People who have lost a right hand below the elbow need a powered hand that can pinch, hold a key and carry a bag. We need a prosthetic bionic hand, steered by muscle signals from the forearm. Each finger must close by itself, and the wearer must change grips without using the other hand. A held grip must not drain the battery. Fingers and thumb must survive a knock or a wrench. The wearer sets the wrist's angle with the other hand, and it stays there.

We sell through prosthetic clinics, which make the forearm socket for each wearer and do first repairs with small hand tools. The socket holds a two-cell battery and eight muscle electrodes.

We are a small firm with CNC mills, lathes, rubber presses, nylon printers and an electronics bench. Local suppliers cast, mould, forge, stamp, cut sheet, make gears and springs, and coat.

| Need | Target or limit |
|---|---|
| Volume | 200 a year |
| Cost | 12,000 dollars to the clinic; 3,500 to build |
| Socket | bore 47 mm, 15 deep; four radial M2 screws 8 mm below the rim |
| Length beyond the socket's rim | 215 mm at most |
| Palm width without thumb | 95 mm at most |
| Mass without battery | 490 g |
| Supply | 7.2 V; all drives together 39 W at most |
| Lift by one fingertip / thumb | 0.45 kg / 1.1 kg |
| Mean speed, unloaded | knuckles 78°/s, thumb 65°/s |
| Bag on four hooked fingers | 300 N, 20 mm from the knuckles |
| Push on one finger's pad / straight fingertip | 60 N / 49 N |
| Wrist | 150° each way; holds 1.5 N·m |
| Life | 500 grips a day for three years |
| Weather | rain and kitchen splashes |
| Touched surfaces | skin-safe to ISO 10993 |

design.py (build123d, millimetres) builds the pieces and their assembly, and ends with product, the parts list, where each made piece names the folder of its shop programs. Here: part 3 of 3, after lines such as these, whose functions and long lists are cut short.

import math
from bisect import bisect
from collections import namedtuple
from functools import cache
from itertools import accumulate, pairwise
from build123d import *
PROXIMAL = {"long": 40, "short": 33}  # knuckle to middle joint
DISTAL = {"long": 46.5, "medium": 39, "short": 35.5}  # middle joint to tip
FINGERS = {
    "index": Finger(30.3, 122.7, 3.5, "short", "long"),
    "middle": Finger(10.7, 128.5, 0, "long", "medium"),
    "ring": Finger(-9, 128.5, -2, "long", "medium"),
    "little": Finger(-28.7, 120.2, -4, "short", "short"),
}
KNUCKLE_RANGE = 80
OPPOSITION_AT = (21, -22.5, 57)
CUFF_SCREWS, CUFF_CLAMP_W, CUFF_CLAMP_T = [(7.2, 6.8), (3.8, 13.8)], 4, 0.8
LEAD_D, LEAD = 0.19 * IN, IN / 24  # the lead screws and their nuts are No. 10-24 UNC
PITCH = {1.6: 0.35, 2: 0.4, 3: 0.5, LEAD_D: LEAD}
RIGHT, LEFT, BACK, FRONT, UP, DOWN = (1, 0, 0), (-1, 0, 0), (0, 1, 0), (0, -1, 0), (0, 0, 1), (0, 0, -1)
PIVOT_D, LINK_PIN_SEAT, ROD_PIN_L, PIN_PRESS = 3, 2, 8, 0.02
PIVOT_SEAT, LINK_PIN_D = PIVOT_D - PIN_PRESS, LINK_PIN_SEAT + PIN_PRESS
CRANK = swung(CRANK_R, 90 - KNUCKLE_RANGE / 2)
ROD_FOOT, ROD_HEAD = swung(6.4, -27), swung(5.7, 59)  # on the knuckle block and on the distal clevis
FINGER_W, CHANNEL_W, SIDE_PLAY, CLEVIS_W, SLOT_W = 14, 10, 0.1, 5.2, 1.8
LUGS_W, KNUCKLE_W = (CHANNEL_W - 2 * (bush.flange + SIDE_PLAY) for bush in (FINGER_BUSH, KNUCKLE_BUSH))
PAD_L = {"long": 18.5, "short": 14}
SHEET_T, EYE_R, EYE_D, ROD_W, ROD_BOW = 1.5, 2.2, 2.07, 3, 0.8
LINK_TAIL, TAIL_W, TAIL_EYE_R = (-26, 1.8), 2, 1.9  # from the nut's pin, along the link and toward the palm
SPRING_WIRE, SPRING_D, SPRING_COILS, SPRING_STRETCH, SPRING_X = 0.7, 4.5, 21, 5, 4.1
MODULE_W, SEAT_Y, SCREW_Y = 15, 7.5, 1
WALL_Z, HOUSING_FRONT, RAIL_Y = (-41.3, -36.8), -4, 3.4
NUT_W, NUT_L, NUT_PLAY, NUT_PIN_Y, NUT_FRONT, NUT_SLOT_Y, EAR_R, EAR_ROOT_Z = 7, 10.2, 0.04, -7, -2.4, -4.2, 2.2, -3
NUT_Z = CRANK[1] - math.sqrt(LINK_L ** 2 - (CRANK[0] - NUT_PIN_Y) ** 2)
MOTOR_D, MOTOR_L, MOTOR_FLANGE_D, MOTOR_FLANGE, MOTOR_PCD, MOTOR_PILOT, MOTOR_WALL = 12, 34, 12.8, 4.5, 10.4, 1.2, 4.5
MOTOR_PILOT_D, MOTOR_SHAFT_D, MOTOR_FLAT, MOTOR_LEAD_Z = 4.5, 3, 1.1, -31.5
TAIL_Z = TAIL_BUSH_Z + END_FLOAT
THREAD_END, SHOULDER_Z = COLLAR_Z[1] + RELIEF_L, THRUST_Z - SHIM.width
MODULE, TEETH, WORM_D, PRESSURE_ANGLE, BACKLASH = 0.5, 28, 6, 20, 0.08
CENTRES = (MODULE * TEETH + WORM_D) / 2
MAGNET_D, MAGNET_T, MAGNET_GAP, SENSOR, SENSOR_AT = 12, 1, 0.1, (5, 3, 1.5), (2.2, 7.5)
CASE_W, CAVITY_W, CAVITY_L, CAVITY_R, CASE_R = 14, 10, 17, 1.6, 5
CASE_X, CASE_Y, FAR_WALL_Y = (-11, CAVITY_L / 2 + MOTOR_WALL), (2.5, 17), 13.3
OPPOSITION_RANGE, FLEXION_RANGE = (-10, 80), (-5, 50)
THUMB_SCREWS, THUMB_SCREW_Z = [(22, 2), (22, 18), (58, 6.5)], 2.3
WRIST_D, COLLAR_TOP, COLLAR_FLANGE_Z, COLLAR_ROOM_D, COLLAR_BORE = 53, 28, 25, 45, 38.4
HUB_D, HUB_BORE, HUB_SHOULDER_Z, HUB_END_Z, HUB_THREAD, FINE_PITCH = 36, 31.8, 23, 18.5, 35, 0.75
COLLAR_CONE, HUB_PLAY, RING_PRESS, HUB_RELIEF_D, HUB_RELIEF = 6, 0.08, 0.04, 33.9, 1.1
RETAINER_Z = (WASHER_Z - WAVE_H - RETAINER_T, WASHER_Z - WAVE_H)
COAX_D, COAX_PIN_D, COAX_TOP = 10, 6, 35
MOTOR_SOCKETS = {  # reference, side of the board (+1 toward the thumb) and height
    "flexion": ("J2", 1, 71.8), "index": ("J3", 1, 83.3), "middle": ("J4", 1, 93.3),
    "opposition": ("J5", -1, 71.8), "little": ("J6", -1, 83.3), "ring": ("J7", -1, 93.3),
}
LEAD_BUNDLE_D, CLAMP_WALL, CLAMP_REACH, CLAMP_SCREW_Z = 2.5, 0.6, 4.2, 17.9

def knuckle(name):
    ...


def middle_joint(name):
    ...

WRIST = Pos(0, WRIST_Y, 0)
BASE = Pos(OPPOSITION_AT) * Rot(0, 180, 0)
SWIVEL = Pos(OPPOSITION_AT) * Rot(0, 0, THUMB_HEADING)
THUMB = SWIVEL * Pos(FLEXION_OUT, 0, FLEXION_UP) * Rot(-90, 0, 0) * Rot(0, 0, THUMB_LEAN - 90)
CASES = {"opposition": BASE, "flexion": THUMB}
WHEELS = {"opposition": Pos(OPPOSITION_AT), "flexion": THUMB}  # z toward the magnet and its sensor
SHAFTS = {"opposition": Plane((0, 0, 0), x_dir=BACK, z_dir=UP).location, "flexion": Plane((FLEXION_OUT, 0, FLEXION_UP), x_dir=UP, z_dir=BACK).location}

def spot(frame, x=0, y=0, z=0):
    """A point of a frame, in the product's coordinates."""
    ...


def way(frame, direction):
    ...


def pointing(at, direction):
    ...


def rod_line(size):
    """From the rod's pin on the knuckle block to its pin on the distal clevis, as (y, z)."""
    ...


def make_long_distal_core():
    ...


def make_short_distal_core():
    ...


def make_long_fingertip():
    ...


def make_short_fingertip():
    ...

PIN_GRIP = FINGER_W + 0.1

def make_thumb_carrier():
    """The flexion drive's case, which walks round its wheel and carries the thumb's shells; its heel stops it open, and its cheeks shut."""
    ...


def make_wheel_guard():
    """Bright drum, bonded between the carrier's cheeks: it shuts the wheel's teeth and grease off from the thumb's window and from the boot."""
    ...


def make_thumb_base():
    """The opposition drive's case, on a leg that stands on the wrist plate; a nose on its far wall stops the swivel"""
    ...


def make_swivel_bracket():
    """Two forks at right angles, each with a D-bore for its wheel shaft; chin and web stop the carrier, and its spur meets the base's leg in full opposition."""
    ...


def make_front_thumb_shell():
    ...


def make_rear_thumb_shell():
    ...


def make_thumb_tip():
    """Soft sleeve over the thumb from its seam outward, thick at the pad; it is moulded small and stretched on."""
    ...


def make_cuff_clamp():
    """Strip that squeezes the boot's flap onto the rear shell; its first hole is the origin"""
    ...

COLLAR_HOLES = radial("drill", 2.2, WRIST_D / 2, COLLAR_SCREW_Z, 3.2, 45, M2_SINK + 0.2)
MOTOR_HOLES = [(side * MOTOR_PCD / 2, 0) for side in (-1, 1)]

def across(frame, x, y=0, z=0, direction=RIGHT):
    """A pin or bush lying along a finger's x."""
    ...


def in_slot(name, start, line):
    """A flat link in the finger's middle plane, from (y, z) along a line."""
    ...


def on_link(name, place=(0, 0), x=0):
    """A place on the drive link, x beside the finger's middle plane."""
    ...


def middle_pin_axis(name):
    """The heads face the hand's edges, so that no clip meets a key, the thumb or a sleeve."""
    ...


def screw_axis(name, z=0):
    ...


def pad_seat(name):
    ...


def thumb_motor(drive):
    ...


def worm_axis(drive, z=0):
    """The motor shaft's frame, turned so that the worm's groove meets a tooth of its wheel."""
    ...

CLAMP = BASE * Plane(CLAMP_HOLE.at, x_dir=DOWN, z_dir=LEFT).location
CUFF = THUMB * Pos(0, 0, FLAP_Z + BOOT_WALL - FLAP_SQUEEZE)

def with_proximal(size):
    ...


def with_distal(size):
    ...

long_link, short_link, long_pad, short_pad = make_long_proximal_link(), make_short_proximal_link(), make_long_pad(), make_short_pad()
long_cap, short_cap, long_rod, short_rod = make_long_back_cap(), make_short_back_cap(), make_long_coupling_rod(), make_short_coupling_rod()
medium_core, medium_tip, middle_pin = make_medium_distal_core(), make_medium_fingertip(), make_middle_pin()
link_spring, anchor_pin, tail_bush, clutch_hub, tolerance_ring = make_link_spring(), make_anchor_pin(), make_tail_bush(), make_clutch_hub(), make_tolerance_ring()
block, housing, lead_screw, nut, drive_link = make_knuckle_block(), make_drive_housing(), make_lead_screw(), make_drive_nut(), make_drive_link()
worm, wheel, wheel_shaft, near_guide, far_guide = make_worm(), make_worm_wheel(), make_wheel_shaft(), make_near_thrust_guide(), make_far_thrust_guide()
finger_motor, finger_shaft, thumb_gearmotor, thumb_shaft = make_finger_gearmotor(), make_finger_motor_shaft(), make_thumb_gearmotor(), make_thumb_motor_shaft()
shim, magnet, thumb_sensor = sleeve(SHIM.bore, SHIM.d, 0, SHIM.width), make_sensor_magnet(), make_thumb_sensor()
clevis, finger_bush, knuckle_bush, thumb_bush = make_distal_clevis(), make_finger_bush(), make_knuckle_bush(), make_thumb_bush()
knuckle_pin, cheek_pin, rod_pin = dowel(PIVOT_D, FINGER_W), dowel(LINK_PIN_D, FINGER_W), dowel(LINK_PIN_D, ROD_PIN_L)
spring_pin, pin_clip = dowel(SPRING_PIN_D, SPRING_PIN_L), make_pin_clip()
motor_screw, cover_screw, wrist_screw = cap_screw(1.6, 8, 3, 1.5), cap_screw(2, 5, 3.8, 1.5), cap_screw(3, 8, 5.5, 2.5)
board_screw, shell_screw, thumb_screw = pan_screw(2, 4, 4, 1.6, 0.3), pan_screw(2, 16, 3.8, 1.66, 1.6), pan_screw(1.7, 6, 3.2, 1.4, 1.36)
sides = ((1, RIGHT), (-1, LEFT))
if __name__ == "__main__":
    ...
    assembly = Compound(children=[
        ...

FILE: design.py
        *[knuckle(n) * Pos(0, 0, NUT_Z) * nut for n in FINGERS],  # Drive nut
        *[on_link(n, place) * anchor_pin for place in ((0, 0), LINK_TAIL) for n in FINGERS],  # Anchor pin
        *[on_link(n, x=s * SPRING_X) * Plane((0, 0, 0), x_dir=UP, z_dir=LINK_TAIL).location * link_spring for n in FINGERS for s, _ in sides],  # Link spring
        *[on_link(n, x=-SHEET_T / 2) * drive_link for n in FINGERS],  # Drive link
        *[knuckle(n) * long_link for n in with_proximal("long")],  # Long proximal link
        *[knuckle(n) * short_link for n in with_proximal("short")],  # Short proximal link
        *[pad_seat(n) * long_pad for n in with_proximal("long")],  # Long pad
        *[pad_seat(n) * short_pad for n in with_proximal("short")],  # Short pad
        *[knuckle(n) * long_cap for n in with_proximal("long")],  # Long back cap
        *[knuckle(n) * short_cap for n in with_proximal("short")],  # Short back cap
        *[in_slot(n, ROD_FOOT, rod_line("long")) * long_rod for n in with_proximal("long")],  # Long coupling rod
        *[in_slot(n, ROD_FOOT, rod_line("short")) * short_rod for n in with_proximal("short")],  # Short coupling rod
        *[middle_joint(n) * clevis for n in FINGERS],  # Distal clevis
        middle_joint("index") * make_long_distal_core(),  # Long distal core-1
        *[middle_joint(n) * medium_core for n in with_distal("medium")],  # Medium distal core
        middle_joint("little") * make_short_distal_core(),  # Short distal core-1
        middle_joint("index") * make_long_fingertip(),  # Long fingertip-1
        *[middle_joint(n) * medium_tip for n in with_distal("medium")],  # Medium fingertip
        middle_joint("little") * make_short_fingertip(),  # Short fingertip-1
        *[across(knuckle(n), s * KNUCKLE_W / 2, direction=d) * knuckle_bush for n in FINGERS for s, d in sides],  # Knuckle bush
        *[across(middle_joint(n), s * LUGS_W / 2, direction=d) * finger_bush for n in FINGERS for s, d in sides],  # Finger bush
        *[across(knuckle(n), -FINGER_W / 2) * knuckle_pin for n in FINGERS],  # Knuckle pin
        *[across(knuckle(n), -FINGER_W / 2, *CRANK) * cheek_pin for n in FINGERS],  # Cheek pin
        *[across(knuckle(n), -ROD_PIN_L / 2, *ROD_FOOT) * rod_pin for n in FINGERS],  # Rod pin
        *[across(middle_joint(n), -ROD_PIN_L / 2, *ROD_HEAD) * rod_pin for n in FINGERS],  # Rod pin
        *[middle_pin_axis(n) * middle_pin for n in FINGERS],  # Middle pin
        *[middle_pin_axis(n) * Pos(0, 0, PIN_GRIP) * pin_clip for n in FINGERS],  # Pin clip
        BASE * make_thumb_base(),  # Thumb base-1
        SWIVEL * make_swivel_bracket(),  # Swivel bracket-1
        THUMB * make_thumb_carrier(),  # Thumb carrier-1
        THUMB * make_wheel_guard(),  # Wheel guard-1
        THUMB * make_front_thumb_shell(),  # Front thumb shell-1
        THUMB * make_rear_thumb_shell(),  # Rear thumb shell-1
        THUMB * make_thumb_tip(),  # Thumb tip-1
        *[THUMB * Pos(*place, THUMB_SCREW_Z) * thumb_screw for place in THUMB_SCREWS],  # Thumb shell screw
        CUFF * Pos(*CUFF_SCREWS[0]) * make_cuff_clamp(),  # Cuff clamp-1
        *[CUFF * Pos(*place, CUFF_CLAMP_T) * thumb_screw for place in CUFF_SCREWS],  # Thumb shell screw
        *[thumb_motor(d) * thumb_gearmotor for d in CASES],  # Thumb gearmotor
        *[worm_axis(d) * thumb_shaft for d in CASES],  # Thumb motor shaft
        *[thumb_motor(d) * Pos(*place, MOTOR_WALL) * motor_screw for d in CASES for place in MOTOR_HOLES],  # Motor screw
        *[worm_axis(d, CASE_X[1]) * worm for d in CASES],  # Worm
        *[place * wheel for place in WHEELS.values()],  # Worm wheel
        *[place * magnet for place in WHEELS.values()],  # Sensor magnet
        *[place * Pos(*SENSOR_AT, CASE_W / 2) * thumb_sensor for place in WHEELS.values()],  # Thumb sensor
        *[case * tolerance_ring for case in CASES.values()],  # Tolerance ring
        *[SWIVEL * shaft * clutch_hub for shaft in SHAFTS.values()],  # Clutch hub
        *[SWIVEL * shaft * wheel_shaft for shaft in SHAFTS.values()],  # Wheel shaft
        *[case * pointing((CAVITY_L / 2, CENTRES, 0), RIGHT) * near_guide for case in CASES.values()],  # Near thrust guide
        *[case * pointing((-CAVITY_L / 2, CENTRES, 0), LEFT) * far_guide for case in CASES.values()],  # Far thrust guide
        *[case * pointing((0, 0, s * CASE_W / 2), (0, 0, s)) * thumb_bush for case in CASES.values() for s in (1, -1)],  # Thumb bush
    ])

    def copies(piece, *numbers):
        return [f"{piece}-{n}" for n in numbers]

    def put(names, direction, travel, frame=Location()):
        return {"put": [names] if isinstance(names, str) else names, "from": way(frame, direction), "travel": travel}

    def hinge(name, on, moves, at, axis, **more):
        return {"name": name, "type": "hinge", "on": on, "moves": moves, "at": at, "axis": axis, **more}

    palm = ["Wrist plate-1", "Retaining ring-1", "Wave spring-1", "Friction washer-1", "Grommet-1", "Coaxial socket-1", "Palm frame-1", "Palm shell-1",
            "Palm cover-1", "Thumb boot-1", "Back cover-1", "Button-1", "Vent membrane-1", "Control board-1", "Thumb base-1", "Cable clamp-1",
            *copies("Board screw", 1, 2, 3, 4, 8), *copies("Wrist screw", *range(1, 7)), *copies("Module screw", *range(1, 9)), *copies("Block screw", 1, 2, 3, 4),
            *copies("Locating pin", *range(1, 12)), *copies("Shell screw", 1, 2, 3), *copies("Cover screw", 1, 2, 3, 4)]
    bodies = {"socket": ["Socket ring-1"], "palm": palm, "swivel": ["Swivel bracket-1"],
              "thumb": ["Thumb carrier-1", "Wheel guard-1", "Front thumb shell-1", "Rear thumb shell-1", "Thumb tip-1", "Cuff clamp-1",
                        *copies("Thumb shell screw", *range(1, 6))]}
    joins = [["Friction ring-1", "Wrist collar-1", "press"], ["Coaxial plug-1", "Wrist board-1", "solder"], ["Button-1", "Back cover-1", "glue"],
             ["Thumb tip-1", "Front thumb shell-1", "press"], ["Grommet-1", "Wrist plate-1", "press"], ["Coaxial socket-1", "Grommet-1", "press"],
             ["Thumb boot-1", "Palm cover-1", "glue"], ["Palm cover-1", "Palm shell-1", "snap"],
             ["Vent membrane-1", "Back cover-1", "glue"], ["Wheel guard-1", "Thumb carrier-1", "glue"],
             *([f"Locating pin-{k}", part, "press"] for k, foot in ((9, "Palm frame-1"), (10, "Palm frame-1"), (11, "Thumb base-1")) for part in (foot, "Wrist plate-1"))]
    # No wire crosses the wrist and it has no stop: it turns all round, and the range is what the wearer uses
    joints = [hinge("wrist", "socket", "palm", spot(WRIST, z=COLLAR_TOP), UP, range=[-175, 175], holds_by=["Friction washer-1", "Wrist collar-1"]),
              hinge("thumb opposition", "palm", "swivel", OPPOSITION_AT, DOWN, range=OPPOSITION_RANGE),
              hinge("thumb flexion", "swivel", "thumb", spot(THUMB), way(THUMB, DOWN), range=FLEXION_RANGE)]
    # Nothing moves at power-up: the thumb's sensors give its angles, and the self-locking fingers keep the counts that were stored when they last stopped.
    # A finger's zero is at its open end, where nothing that it holds is in the way: at each full opening its nut runs on 0.34 at low power, to the knuckle block.
    stops = [*({"joint": "thumb opposition", "at": end, "between": ["Swivel bracket-1", "Thumb base-1"]} for end in OPPOSITION_RANGE),
             *({"joint": "thumb flexion", "at": end, "between": ["Thumb carrier-1", "Swivel bracket-1"]} for end in FLEXION_RANGE)]
    loops, couples, springs, drives, order = [], [], [], [], []

    for k, (name, finger) in enumerate(FINGERS.items(), 1):
        base, middle = knuckle(name), middle_joint(name)
        axis, up = way(base, RIGHT), way(base, UP)
        link, grip, cap, rod = (f"{finger.proximal.title()} {piece}-{with_proximal(finger.proximal).index(name) + 1}"
                                for piece in ("proximal link", "pad", "back cap", "coupling rod"))
        core, tip = (f"{finger.distal.title()} {piece}-{with_distal(finger.distal).index(name) + 1}" for piece in ("distal core", "fingertip"))
        knuckle_bushes, middle_bushes = copies("Knuckle bush", 2 * k - 1, 2 * k), copies("Finger bush", 2 * k - 1, 2 * k)
        motor, motor_screws = [f"Finger gearmotor-{k}", f"Finger motor shaft-{k}"], copies("Motor screw", 2 * k - 1, 2 * k)
        thrust, module_pins = [f"Thrust bearing {side} washer-{k}" for side in ("housing", "shaft")], copies("Locating pin", 2 * k - 1, 2 * k)
        lugs, cheek_pins = f"Distal clevis-{k}", [f"Knuckle pin-{k}", f"Cheek pin-{k}"]
        (nut_pin, tail_pin), link_springs = copies("Anchor pin", k, k + 4), copies("Link spring", 2 * k - 1, 2 * k)
        palm += [f"Drive housing-{k}", f"Knuckle block-{k}", motor[0], thrust[0], f"Tail bush-{k}", f"Rod pin-{k}", *motor_screws, *knuckle_bushes]
        bodies |= {f"{name} proximal": [link, grip, cap, *cheek_pins, f"Middle pin-{k}", f"Pin clip-{k}"],
                   f"{name} distal": [lugs, core, tip, f"Rod pin-{k + 4}", *middle_bushes],
                   f"{name} rod": [rod],
                   f"{name} link": [f"Drive link-{k}", tail_pin, *link_springs],
                   f"{name} nut": [f"Drive nut-{k}", nut_pin],
                   f"{name} screw": [f"Lead screw-{k}", f"Shim-{k}", motor[1], thrust[1]]}
        joins += [[grip, link, "glue"], [cap, link, "glue"], [core, lugs, "glue"], [tip, core, "overmould"], [tip, lugs, "overmould"],
                  [f"Pin clip-{k}", f"Middle pin-{k}", "snap"], *([pin, link, "press"] for pin in cheek_pins),
                  [nut_pin, f"Drive nut-{k}", "press"], [tail_pin, f"Drive link-{k}", "press"],
                  [f"Rod pin-{k}", f"Knuckle block-{k}", "press"], [f"Rod pin-{k + 4}", lugs, "press"],
                  [f"Tail bush-{k}", f"Drive housing-{k}", "press"], [thrust[0], f"Knuckle block-{k}", "glue"], [thrust[1], f"Lead screw-{k}", "glue"],
                  *([pin, f"{half}-{k}", "press"] for pin in module_pins for half in ("Drive housing", "Knuckle block")),
                  *([bush, f"Knuckle block-{k}", "press"] for bush in knuckle_bushes), *([bush, lugs, "press"] for bush in middle_bushes)]
        joints += [hinge(f"{name} knuckle", "palm", f"{name} proximal", spot(base), axis, range=[0, KNUCKLE_RANGE]),
                   hinge(f"{name} middle joint", f"{name} proximal", f"{name} distal", spot(middle), axis),
                   hinge(f"{name} rod", "palm", f"{name} rod", spot(base, 0, *ROD_FOOT), axis),
                   {"name": f"{name} nut", "type": "slide", "on": "palm", "moves": f"{name} nut", "at": spot(screw_axis(name, NUT_Z)), "axis": up},
                   # The springs keep the nut's pin in the end of the link's overload slot, where it works as a plain pin
                   hinge(f"{name} link", f"{name} nut", f"{name} link", spot(on_link(name)), axis),
                   hinge(f"{name} screw", "palm", f"{name} screw", spot(screw_axis(name, TAIL_Z)), up)]
        stops += [{"joint": f"{name} knuckle", "at": 0, "between": [link, f"Knuckle block-{k}"]}]
        loops += [{"between": [f"{name} rod", f"{name} distal"], "at": spot(middle, 0, *ROD_HEAD), "axis": axis},
                  {"between": [f"{name} link", f"{name} proximal"], "at": spot(base, 0, *CRANK), "axis": axis}]
        couples += [{"follows": f"{name} screw", "drive": f"{name} nut", "ratio": -360 / LEAD, "between": [f"Lead screw-{k}", f"Drive nut-{k}"]}]
        # Each spring pulls with 14 N: the two hold the finger open with 0.18 N m, against 10 N end-on. At 22 N and 32 degrees the slot is used up.
        springs += [{"copy": spring, "from": [f"{name} nut", spot(on_link(name, x=s * SPRING_X))], "to": [f"{name} link", spot(on_link(name, LINK_TAIL, s * SPRING_X))]}
                    for spring, (s, _) in zip(link_springs, sides)]
        # 2.2 mN m x 35:1 x 80%, with old grease (friction 0.17: screw 29%, guide 82%), pulls with 87 N: 0.55 N m on the crank's 6.3 mm.
        drives += [{"joint": f"{name} knuckle", "by": motor, "rated": 0.55, "peak": 0.67, "speed": 78}]
        # The fingertip is moulded over its bonded core and clevis, not pushed on
        order += [
            {"group": f"{name} screw", "steps": [
                {"put": [f"Drive nut-{k}"]}, put(f"Drive link-{k}", FRONT, 8, base), put([nut_pin, tail_pin], RIGHT, 10, base),
                *(put(spring, side, 4, base) for spring, (_, side) in zip(link_springs, sides)), put(f"Lead screw-{k}", DOWN, 16, base)]},
            {"group": f"{name} tip", "steps": [
                {"put": [lugs]}, put(core, UP, 12, base), put(tip, UP, 45, base), put(middle_bushes[0], RIGHT, 4, base), put(middle_bushes[1], LEFT, 4, base),
                put(rod, FRONT, 8, base), put(f"Rod pin-{k + 4}", RIGHT, 10, base)]},
            {"group": f"{name} knuckle", "steps": [
                {"put": [f"Knuckle block-{k}"]}, put(thrust, DOWN, 4, base), put(knuckle_bushes[0], RIGHT, 6, base), put(knuckle_bushes[1], LEFT, 6, base),
                put(module_pins, DOWN, 5, base)]},
            {"group": f"{name} finger", "steps": [
                {"put": [f"Drive housing-{k}"]}, put(f"Tail bush-{k}", UP, 30, base), put(motor, DOWN, 10, base), put(motor_screws, UP, 32, base),
                put(f"@{name} screw", UP, 30, base), put(f"Shim-{k}", UP, 5, base), put(f"@{name} knuckle", UP, 22, base),
                put(f"@{name} tip", UP, 8, base), put(f"Rod pin-{k}", RIGHT, 12, base),
                put(link, FRONT, 25, base), put(cheek_pins, RIGHT, 15, base), put(f"Middle pin-{k}", DOWN, 17, middle_pin_axis(name)),
                put(f"Pin clip-{k}", BACK, 6, base), put(cap, BACK, 5, base), put(grip, FRONT, 4, base)]}]

    for k, (drive, holder, case) in enumerate((("opposition", "palm", "Thumb base-1"), ("flexion", "thumb", "Thumb carrier-1")), 1):
        frame, motor = CASES[drive], [f"Thumb gearmotor-{k}", f"Thumb motor shaft-{k}"]
        bushes, guides = copies("Thumb bush", 2 * k - 1, 2 * k), [f"Near thrust guide-{k}", f"Far thrust guide-{k}"]
        motor_screws, (hub, ring, rim) = copies("Motor screw", 2 * k + 7, 2 * k + 8), (f"{piece}-{k}" for piece in ("Clutch hub", "Tolerance ring", "Worm wheel"))
        bodies[holder] += [motor[0], f"Thumb sensor-{k}", *bushes, *guides, *motor_screws]
        bodies["swivel"] += [hub, ring, rim, f"Sensor magnet-{k}", f"Wheel shaft-{k}"]
        bodies[f"{drive} worm"] = [f"Worm-{k}", motor[1]]
        joins += [[ring, hub, "press"], [ring, rim, "press"], [f"Wheel shaft-{k}", "Swivel bracket-1", "press"], *([part, case, "press"] for part in bushes + guides),
                  [f"Sensor magnet-{k}", hub, "glue"], [f"Thumb sensor-{k}", case, "glue"]]
        joints += [hinge(f"{drive} worm", holder, f"{drive} worm", spot(frame, 0, CENTRES), way(frame, RIGHT))]
        couples += [{"follows": f"{drive} worm", "drive": f"thumb {drive}", "ratio": TEETH, "between": [f"Worm-{k}", f"Worm wheel-{k}"]}]
        # 2.2 mN m x 62:1 x 73% x 28:1 x 29% gives 0.8 N m, 12 N at the thumb's pad. The worm locks itself; from 25 N the wheel slips on its ring.
        drives += [{"joint": f"thumb {drive}", "by": motor, "rated": 0.8, "peak": 0.97, "speed": 65}]
        order += [{"group": f"{drive} wheel", "steps": [
                      {"put": [hub]}, put(ring, UP, 10, frame), put(rim, DOWN, 11, WHEELS[drive]), put(f"Sensor magnet-{k}", UP, 4, WHEELS[drive])]},
                  {"group": f"{drive} drive", "steps": [
                      {"put": [case]}, *({"put": [guide], "path": [way(frame, out) * 3, way(frame, BACK) * 12]} for guide, out in zip(guides, (LEFT, RIGHT))),
                      put(f"Worm-{k}", BACK, 12, frame), put(motor, RIGHT, 25, frame), put(motor_screws, LEFT, 30, frame),
                      put(f"@{drive} wheel", FRONT, 16, frame), put(bushes[0], UP, 4, frame), put(bushes[1], DOWN, 4, frame),
                      put(f"Thumb sensor-{k}", UP, 4, WHEELS[drive])]}]

    # Lead screws, T-slots, worms and the eyes of links and rods get PTFE grease as they go together.
    order += [
        {"group": "thumb", "steps": [
            {"put": ["@flexion drive"]}, put("Wheel guard-1", FRONT, 12, THUMB), put("Front thumb shell-1", DOWN, 14, THUMB), put("Rear thumb shell-1", UP, 14, THUMB),
            put(copies("Thumb shell screw", 1, 2, 3), UP, 14, THUMB), put("Thumb tip-1", RIGHT, 66, THUMB),
            put("Swivel bracket-1", FRONT, 25, THUMB), put("Wheel shaft-2", UP, 24, THUMB)]},
        {"group": "back", "steps": [{"put": ["Back cover-1"]}, put(["Button-1", "Vent membrane-1"], FRONT, 20)]},
        {"group": "collar", "steps": [{"put": ["Wrist collar-1"]}, put("Friction ring-1", UP, 5)]},
        {"group": "wrist board", "steps": [{"put": ["Wrist board-1"]}, put("Coaxial plug-1", UP, 5)]},
        {"group": "socket", "steps": [{"put": ["Socket ring-1"]}, put("@wrist board", DOWN, 34), put(copies("Board screw", 5, 6, 7), DOWN, 16)]},
        {"put": ["Wrist plate-1"]},
        put("Grommet-1", UP, 6),
        put("Coaxial socket-1", DOWN, 18),
        put(copies("Locating pin", 9, 10, 11), UP, 5),
        put("Palm frame-1", UP, 10),
        put(copies("Wrist screw", 3, 4, 5, 6), DOWN, 20),
        {"put": ["@opposition drive"], "path": [Vector(UP) * 6, Vector(FRONT) * 20]},
        put(copies("Wrist screw", 1, 2), DOWN, 20),
        put("Cable clamp-1", RIGHT, 6),
        put("Board screw-8", RIGHT, 8),
        put("Palm shell-1", FRONT, 45),
        put(copies("Shell screw", 1, 2, 3), BACK, 10),
        # Each finger slides in through its notch, and comes out again with only back cover and board taken off.
        *(step for k, name in enumerate(FINGERS) for step in (
            {"put": [f"@{name} finger"], "path": [way(knuckle(name), UP) * 36, Vector(FRONT) * 2, way(knuckle(name), UP) * 50]},
            put([*copies("Module screw", 2 * k + 1, 2 * k + 2), f"Block screw-{k + 1}"], BACK, 10))),
        put("Palm cover-1", FRONT, 45),
        put("@thumb", RIGHT, 30, SWIVEL * Rot(0, 0, -30)),
        put("Wheel shaft-1", UP, 24),
        put("Control board-1", BACK, 10),
        put(copies("Board screw", 1, 2, 3, 4), BACK, 8),
        {"put": ["Thumb boot-1"], "along": "Front thumb shell-1"},
        put("Cuff clamp-1", UP, 4, THUMB),
        put(copies("Thumb shell screw", 4, 5), UP, 8, THUMB),
        put("@back", BACK, 25),
        put(copies("Cover screw", 1, 2, 3, 4), BACK, 14),
        put("@collar", DOWN, 12),
        put("Friction washer-1", DOWN, 12),
        put("Wave spring-1", DOWN, 12),
        put("Retaining ring-1", DOWN, 10),
        put("@socket", DOWN, 20),
        *(put(f"Collar screw-{k}", -Vector(hole.along), 7) for k, hole in enumerate(COLLAR_HOLES, 1)),
    ]

    def made(names, material, finish, **more):
        return {name: {"folder": name.lower().replace(" ", "_"), "material": material, "finish": finish, **more} for name in names}

    def sized(piece, sizes):
        return [f"{size.title()} {piece}" for size in sizes]

    def thread(male, d, pitch, start, end):
        return {"male": male, "d": d, "pitch": pitch, "from": start, "to": end}

    def hard_pin(d, length, finish="stainless steel"):
        return {"bought": f"hardened and ground stainless dowel pin {d:g} x {length}", "finish": finish, "material": "stainless steel 420",
                "grams": round(0.0061 * d * d * length, 2)}

    index_pad = spot(middle_joint("index"), 0, -12, DISTAL["long"] - 5)
    grey, grey_paint, black = "#5f6366 plastic", "#5f6366 paint", "#0e0e11 paint"
    anodised = "#0e0e11 anodised"
    motor_threads = [thread(False, 1.6, PITCH[1.6], (*place, 0), (*place, -4.2)) for place in MOTOR_HOLES]
    finger_unit, thumb_unit = (f"coreless DC motor 12 mm, 7.2 V 0.9 A, wound for 23000 rpm, with {ratio}:1 planetary gearhead and magnetic encoder" for ratio in (35, 62))

    # VBAT, 7.2 V from the forearm's protected two-cell pack: 4.4 A rated, 5.4 A with all motors at their limit.
    #   Wrist board J9, 5 A fuse, coaxial plug and socket, wrist lead (three AWG26 each way), control board J1, main switch Q1.
    # VSW, behind Q1: bridges and U5. The button switches it on; held for 3 s it switches it off, and the hand then takes a few microamperes.
    # +3V3, 75 mA from the control board's U5: processor, encoders and the thumb's sensors. The wrist board's U2, which goes on and off with it,
    #   gives its own to the EMG sensors on J1 to J8.
    # +3V3A, from the wrist board's U3, stays on: the EMG converter, which sleeps while the hand is off.
    # Each motor: one bridge of U2 to U4, limited to 0.9 A, and two encoder inputs, through its six-wire lead to the socket in MOTOR_SOCKETS.
    #   The thumb's two leads have three wires more, from the joint's sensor to a timer input.
    # The EMG converter answers on SDA and SCL. Screws and worms lock themselves, so there are no brakes; any press of the button puts all bridges to sleep.
    def motor_lead(motor, on, frame, at, out, row, run, **more):
        wires = [("M1", "red", 0.74), ("M2", "black", 0.74), ("+3V3", "orange", 0.01), ("GND", "brown", 0.01), ("A", "yellow", 0.001), ("B", "white", 0.001)]
        return {"name": f"{motor.title()} motor lead", "after": "Control board-1",
                "ends": {"motor": {"on": on, "by": "lead", "at": spot(frame, *at), "out": way(frame, out), "row": way(frame, row), "pitch": 0.7},
                         "board": {"board": "Control board-1", "ref": MOTOR_SOCKETS[motor][0], "keyed": "by a numbered sleeve", "after": "Board screw-1"}},
                "runs": [["motor", *run, "board"]],
                "wires": [[net if k in (3, 4) else f"{motor.upper()}_{net}", f"motor.{k}", f"board.{k}", f"AWG30 flex {colour}", amps]
                          for k, (net, colour, amps) in enumerate(wires, 1)], **more}

    def finger_lead(name, *run):
        on = f"Finger gearmotor-{list(FINGERS).index(name) + 1}"
        return motor_lead(name, on, screw_axis(name, WALL_Z[0]), (0, MOTOR_D / 2, MOTOR_LEAD_Z), BACK, UP, run)

    def thumb_lead(drive, *run, branch, **more):
        k, cheek = list(CASES).index(drive) + 1, WHEELS[drive] * Pos(*SENSOR_AT, CASE_W / 2)
        lead = motor_lead(drive, f"Thumb gearmotor-{k}", thumb_motor(drive), (0, 0, -MOTOR_L), DOWN, BACK, run, **more)
        lead["ends"]["sensor"] = {"on": f"Thumb sensor-{k}", "by": "lead", "at": spot(cheek, -SENSOR[0] / 2, 0, SENSOR[2] / 2),
                                  "out": way(cheek, LEFT), "row": way(cheek, BACK), "pitch": 0.7}
        lead["runs"] += [["sensor", *branch]]
        lead["wires"] += [[net, f"sensor.{pin}", f"board.{pin + 6}", f"AWG32 flex {colour}", 0.01]
                          for pin, (net, colour) in enumerate((("+3V3", "violet"), ("GND", "grey"), (f"{drive.upper()}_ANGLE", "blue")), 1)]
        return lead

    # The socket has four poles; three leads are soldered to each of its power poles, and each lead is listed as a pin
    wrist_wires = [*3 * [("VBAT", "red", 1.48)], *3 * [("GND", "black", 1.48)], ("SDA", "blue", 0.002), ("SCL", "green", 0.002)]
    harnesses = [
        {"name": "Wrist lead", "after": "Control board-1",
         "ends": {"wrist": {"on": "Coaxial socket-1", "by": "lead", "at": spot(WRIST, z=COAX_TOP), "out": UP, "row": LEFT, "pitch": 1.3},
                  "board": {"board": "Control board-1", "ref": "J1", "after": "Board screw-1"}},
         "runs": [["wrist", 36, (0.5, 0, 42.5), (0.5, 8, 45), (0.5, 14.5, 50), "board"]],
         "wires": [[net, f"wrist.{k}", f"board.{k}", f"AWG26 flex {colour}", amps] for k, (net, colour, amps) in enumerate(wrist_wires, 1)]},
        finger_lead("index", 45, (27, 11, 57), (29, 11, 72), (28, 13.5, 81.5)),
        finger_lead("middle", 65, (15, 13.5, 56), (24, 15.3, 58.5), (29, 15, 69), (31, 14, 85), (28.5, 14.5, 92)),
        finger_lead("ring", 65, (-11, 11.5, 56), (-21, 14.5, 57.5), (-28.5, 15.3, 69), (-31, 14.5, 85), (-28, 14.5, 92)),
        finger_lead("little", 45, (-24.5, 10.5, 54), (-28, 9.5, 72), (-27.5, 13, 81.5)),
        thumb_lead("opposition", 16, (-31, -10, 57), "fork", 33, (-32.8, 6, 60), (-28, 12.3, 64), (-26, 13.5, 70),
                   branch=[30, (8, -15, 64.9), "can", 34, (-22, -13.5, 63.8), (-30, -9.5, 61), "fork"],
                   holds={"can": {"tie": "Thumb gearmotor-1", "at": (-8, -14.5, 63.4), "along": LEFT, "after": "Thumb sensor-1"},
                          "fork": {"at": (-33.3, -2, 58), "along": BACK}}),
        thumb_lead("flexion", 73, spot(THUMB, 52, CENTRES, 4), spot(THUMB, 47, CENTRES, 7.6), spot(THUMB, 20, CENTRES, 8.1), "thumb",
                   62, (41, -23, 44), (33, -32, 41), (23, -32, 41), (16.5, -22, 42.5), "leg",
                   59, (21.5, -3, 42.5), (23, 7, 44), (22.5, 11.5, 52), (25.5, 12.5, 64.5), (26, 14, 70),
                   branch=[9, "thumb"], after="Thumb sensor-2",
                   holds={"thumb": {"by": "Rear thumb shell-1", "at": spot(THUMB, -8.4, CENTRES, (CASE_W + LEAD_BUNDLE_D) / 2), "along": way(THUMB, LEFT), "after": "Rear thumb shell-1"},
                          "leg": {"by": "Cable clamp-1", "at": spot(CLAMP, CLAMP_REACH, 0, LEAD_BUNDLE_D / 2 + CLAMP_WALL),
                                  "along": BACK, "after": "Wheel shaft-1"}}),
    ]

    product = {
        "name": "Myoelectric prosthetic hand",
        "yearly": 200,
        "pieces": {
            **made([*sized("proximal link", PROXIMAL), "Knuckle block", "Drive housing", "Palm frame"], "aluminium 7075-T6", anodised),
            **made(["Distal clevis"], "aluminium 7075-T6", "#5f6366 anodised"),
            **made(["Thumb base", "Thumb carrier", "Swivel bracket", "Wheel guard"], "aluminium 7075-T6", "aluminium"),
            **made(["Wrist collar", "Socket ring"], "aluminium 6061-T6", anodised),
            **made(["Wrist plate"], "aluminium 6061-T6", anodised,
                   threads=[thread(True, HUB_THREAD, FINE_PITCH, (0, 0, HUB_END_Z), (0, 0, HUB_SHOULDER_Z - HUB_RELIEF))]),
            **made(["Retaining ring"], "aluminium 6061-T6", "aluminium",
                   threads=[thread(False, HUB_THREAD, FINE_PITCH, (0, 0, RETAINER_Z[0]), (0, 0, RETAINER_Z[1]))]),
            **made(["Friction ring"], "acetal (POM)", "black plastic"),
            **made([*sized("coupling rod", PROXIMAL)], "stainless spring steel 301", "#4c5053 paint"),
            **made(["Drive link", "Cuff clamp"], "stainless spring steel 301", "blackened steel"),
            **made(["Lead screw"], "alloy steel 42CrMo4", "blackened steel", threads=[thread(True, LEAD_D, LEAD, (0, 0, THREAD_END), (0, 0, SHOULDER_Z))]),
            **made(["Drive nut"], "phosphor bronze", "bronze", threads=[thread(False, LEAD_D, LEAD, (0, SCREW_Y, -NUT_L / 2), (0, SCREW_Y, NUT_L / 2))]),
            **made(["Middle pin"], "stainless steel 303", "stainless steel"),
            **made(["Wheel shaft", "Clutch hub"], "alloy steel 42CrMo4", "nickel"),
            **made(["Worm", "Anchor pin"], "stainless steel 420", "stainless steel"),
            **made(["Near thrust guide", "Far thrust guide", "Tail bush", "Thumb bush", "Friction washer"], "phosphor bronze", "bronze"),
            **made(["Front thumb shell", "Rear thumb shell"], "PA12", grey_paint),
            **made([*sized("back cap", PROXIMAL), "Back cover"], "PA12", black),
            **made([*sized("distal core", DISTAL), "Palm shell"], "PA12", "black plastic"),
            **made([*sized("fingertip", DISTAL), "Thumb tip", "Thumb boot", "Palm cover"], "silicone", grey),
            **made([*sized("pad", PROXIMAL), "Button"], "rubber NBR", grey),
            **made(["Control board", "Wrist board"], "FR4", "green plastic"),
            "Finger gearmotor": {"bought": finger_unit, "finish": "steel", "material": "steel", "grams": 15, "threads": motor_threads},
            "Finger motor shaft": {"bought": finger_unit, "finish": "steel", "material": "steel", "grams": 0.4},
            "Thumb gearmotor": {"bought": thumb_unit, "finish": "steel", "material": "steel", "grams": 15, "threads": motor_threads},
            "Thumb motor shaft": {"bought": thumb_unit, "finish": "steel", "material": "steel", "grams": 1.2},
            "Thrust bearing housing washer": {"bought": "thrust ball bearing F3-8M 3 x 8 x 3.5", "finish": "steel", "material": "steel", "grams": 0.3},
            "Thrust bearing shaft washer": {"bought": "thrust ball bearing F3-8M 3 x 8 x 3.5", "finish": "steel", "material": "steel", "grams": 0.55},
            "Finger bush": {"bought": "self-lubricating polymer flanged bush 3 x 4.5 x 2", "finish": "black plastic", "material": "PA6-GF30", "grams": 0.05},
            "Knuckle bush": {"bought": "steel-backed PTFE-lined flanged bush 3 x 4.5 x 4, 250 MPa static", "finish": "steel", "material": "steel", "grams": 0.37},
            "Shim": {"bought": "shim ring DIN 988 3 x 6, 0.1 to 0.5 thick", "finish": "steel", "material": "steel", "grams": 0.05},
            "Link spring": {"bought": "zinc-plated music wire extension spring 0.7 x 4.5 x 22.6, 2.1 N/mm, initial tension 3.5 N", "finish": "zinc steel",
                            "material": "spring steel", "grams": 0.83, "flexible": True},
            "Worm wheel": {"bought": "throated worm wheel, module 0.5, 28 teeth, bore 8, CuAl10Ni bronze, for a single-start 6 mm worm", "finish": "bronze",
                           "material": "bronze", "grams": 4.6},
            "Sensor magnet": {"bought": "neodymium ring magnet 12 x 8 x 1, magnetised across, north pole marked", "finish": "nickel", "material": "steel", "grams": 0.47},
            "Thumb sensor": {"bought": "linear Hall sensor 3.3 V 6 mA with PWM output, potted, with three leads", "finish": "black plastic",
                             "material": "PA6", "grams": 0.1},
            "Vent membrane": {"bought": "self-adhesive acoustic vent 10 mm, IP67 membrane on a polyester carrier", "finish": "black plastic",
                              "material": "PET", "grams": 0.02},
            "Tolerance ring": {"bought": "stainless tolerance ring 8 x 7, slips at 1.6 N m", "finish": "stainless steel",
                               "material": "stainless spring steel 301", "grams": 0.25, "flexible": True},
            "Grommet": {"bought": "rubber grommet 10 x 12 x 14 for a 3.2 panel", "finish": "black rubber", "material": "rubber NBR", "grams": 0.4},
            "Wave spring": {"bought": "wave spring washer 36.4 x 40.2, free height 2.2, 220 N at 1.3", "finish": "steel", "material": "spring steel", "grams": 1.6},
            "Coaxial socket": {"bought": "coaxial rotary wrist socket, 4 poles, 6 A, with leads", "finish": "brass", "material": "brass", "grams": 5},
            "Coaxial plug": {"bought": "coaxial rotary wrist plug, 4 poles, 6 A, board mount", "finish": "brass", "material": "brass", "grams": 3},
            "Cable clamp": {"bought": "nylon P-clip for 2.5 mm cable, M2", "finish": "black plastic", "material": "PA6", "grams": 0.05},
            "Knuckle pin": hard_pin(PIVOT_D, FINGER_W),
            "Cheek pin": hard_pin(LINK_PIN_D, FINGER_W, "blackened steel"),
            "Rod pin": hard_pin(LINK_PIN_D, ROD_PIN_L, "blackened steel"),
            "Locating pin": {"bought": "coiled spring pin ISO 8750 1.5 x 8", "finish": "steel", "material": "spring steel", "grams": 0.09},
            "Pin clip": {"bought": "DIN6799 1.9", "finish": "stainless steel", "flexible": True},
            # Screws in metal are set with threadlocker.
            "Motor screw": {"bought": "ISO4762 M1.6x8"},
            "Cover screw": {"bought": "ISO4762 M2x5", "finish": "stainless steel"},
            "Wrist screw": {"bought": "ISO4762 M3x8"},
            "Module screw": {"bought": "ISO10642 M2x6"},
            "Block screw": {"bought": "ISO10642 M3x8"},
            "Collar screw": {"bought": "ISO10642 M2x5", "finish": "stainless steel"},
            "Board screw": {"bought": "ISO7045 M2x4"},
            "Shell screw": {"bought": "TAPPING 2x16"},
            "Thumb shell screw": {"bought": "TAPPING 1.7x6"},
        },
        "bodies": bodies,
        "joins": joins,
        "joints": joints,
        "stops": stops,
        "loops": loops,
        "couples": couples,
        "springs": springs,
        # The boot is a pleated skin that is fast to palm and thumb; it folds between its two rims and slides over the swivel's rounded edges
        "slings": [["Thumb boot-1", "palm", "thumb"]],
        "bends": [["Thumb boot-1", copy] for copy in ("Swivel bracket-1", "Wheel shaft-2")],
        "drives": drives,
        "tools": [{"on": "Long fingertip-1", "at": index_pad, "payload_kg": 0.45},
                  {"on": "Thumb tip-1", "at": spot(THUMB, 65, -6), "payload_kg": 1.1}],
        "harnesses": harnesses,
        "order": order,
        "show": [
            {"move": {"thumb opposition": 76}, "seconds": 1.2},
            {"move": {"index knuckle": 45, "middle knuckle": 52, "thumb flexion": 22}, "seconds": 0.8},  # tripod pinch
            {"move": {"index knuckle": 0, "middle knuckle": 0, "thumb flexion": 0, "thumb opposition": 20}, "seconds": 0.9},
            {"move": {f"{name} knuckle": KNUCKLE_RANGE for name in FINGERS}, "seconds": 1},  # fist
            {"move": {"thumb flexion": 35}, "seconds": 0.6},  # key grip
            {"move": {"wrist": -40}, "seconds": 0.9},
            {"move": {**{f"{name} knuckle": 0 for name in FINGERS}, "thumb opposition": 0, "thumb flexion": 0, "wrist": 0}, "seconds": 1.2},
        ],
        # A 30 kg bag hangs on the four fingers; hooked 20 mm from the knuckles, it puts 1.5 N m on each.
        "carries": [{"on": [*copies("Long proximal link", 1, 2), *copies("Short proximal link", 1, 2)], "newtons": 300, "way": UP}],
        "stands": False,
        "mounted": ["Socket ring-1"],
        "part_of": "forearm prosthesis, whose fitted socket holds the battery and the eight EMG sensors",
        "spec": {"grams": 490, "volts": 7.2, "watts": 39,
                 "loads": [{"on": "Long proximal link-1", "newtons": 60, "way": BACK, "at": spot(pad_seat("middle"), y=-PAD_L["long"] / 2)},
                           {"on": "Long fingertip-1", "newtons": 49, "way": BACK, "at": index_pad},
                           {"joint": "middle knuckle", "newton_metres": 1.5}]},
    }
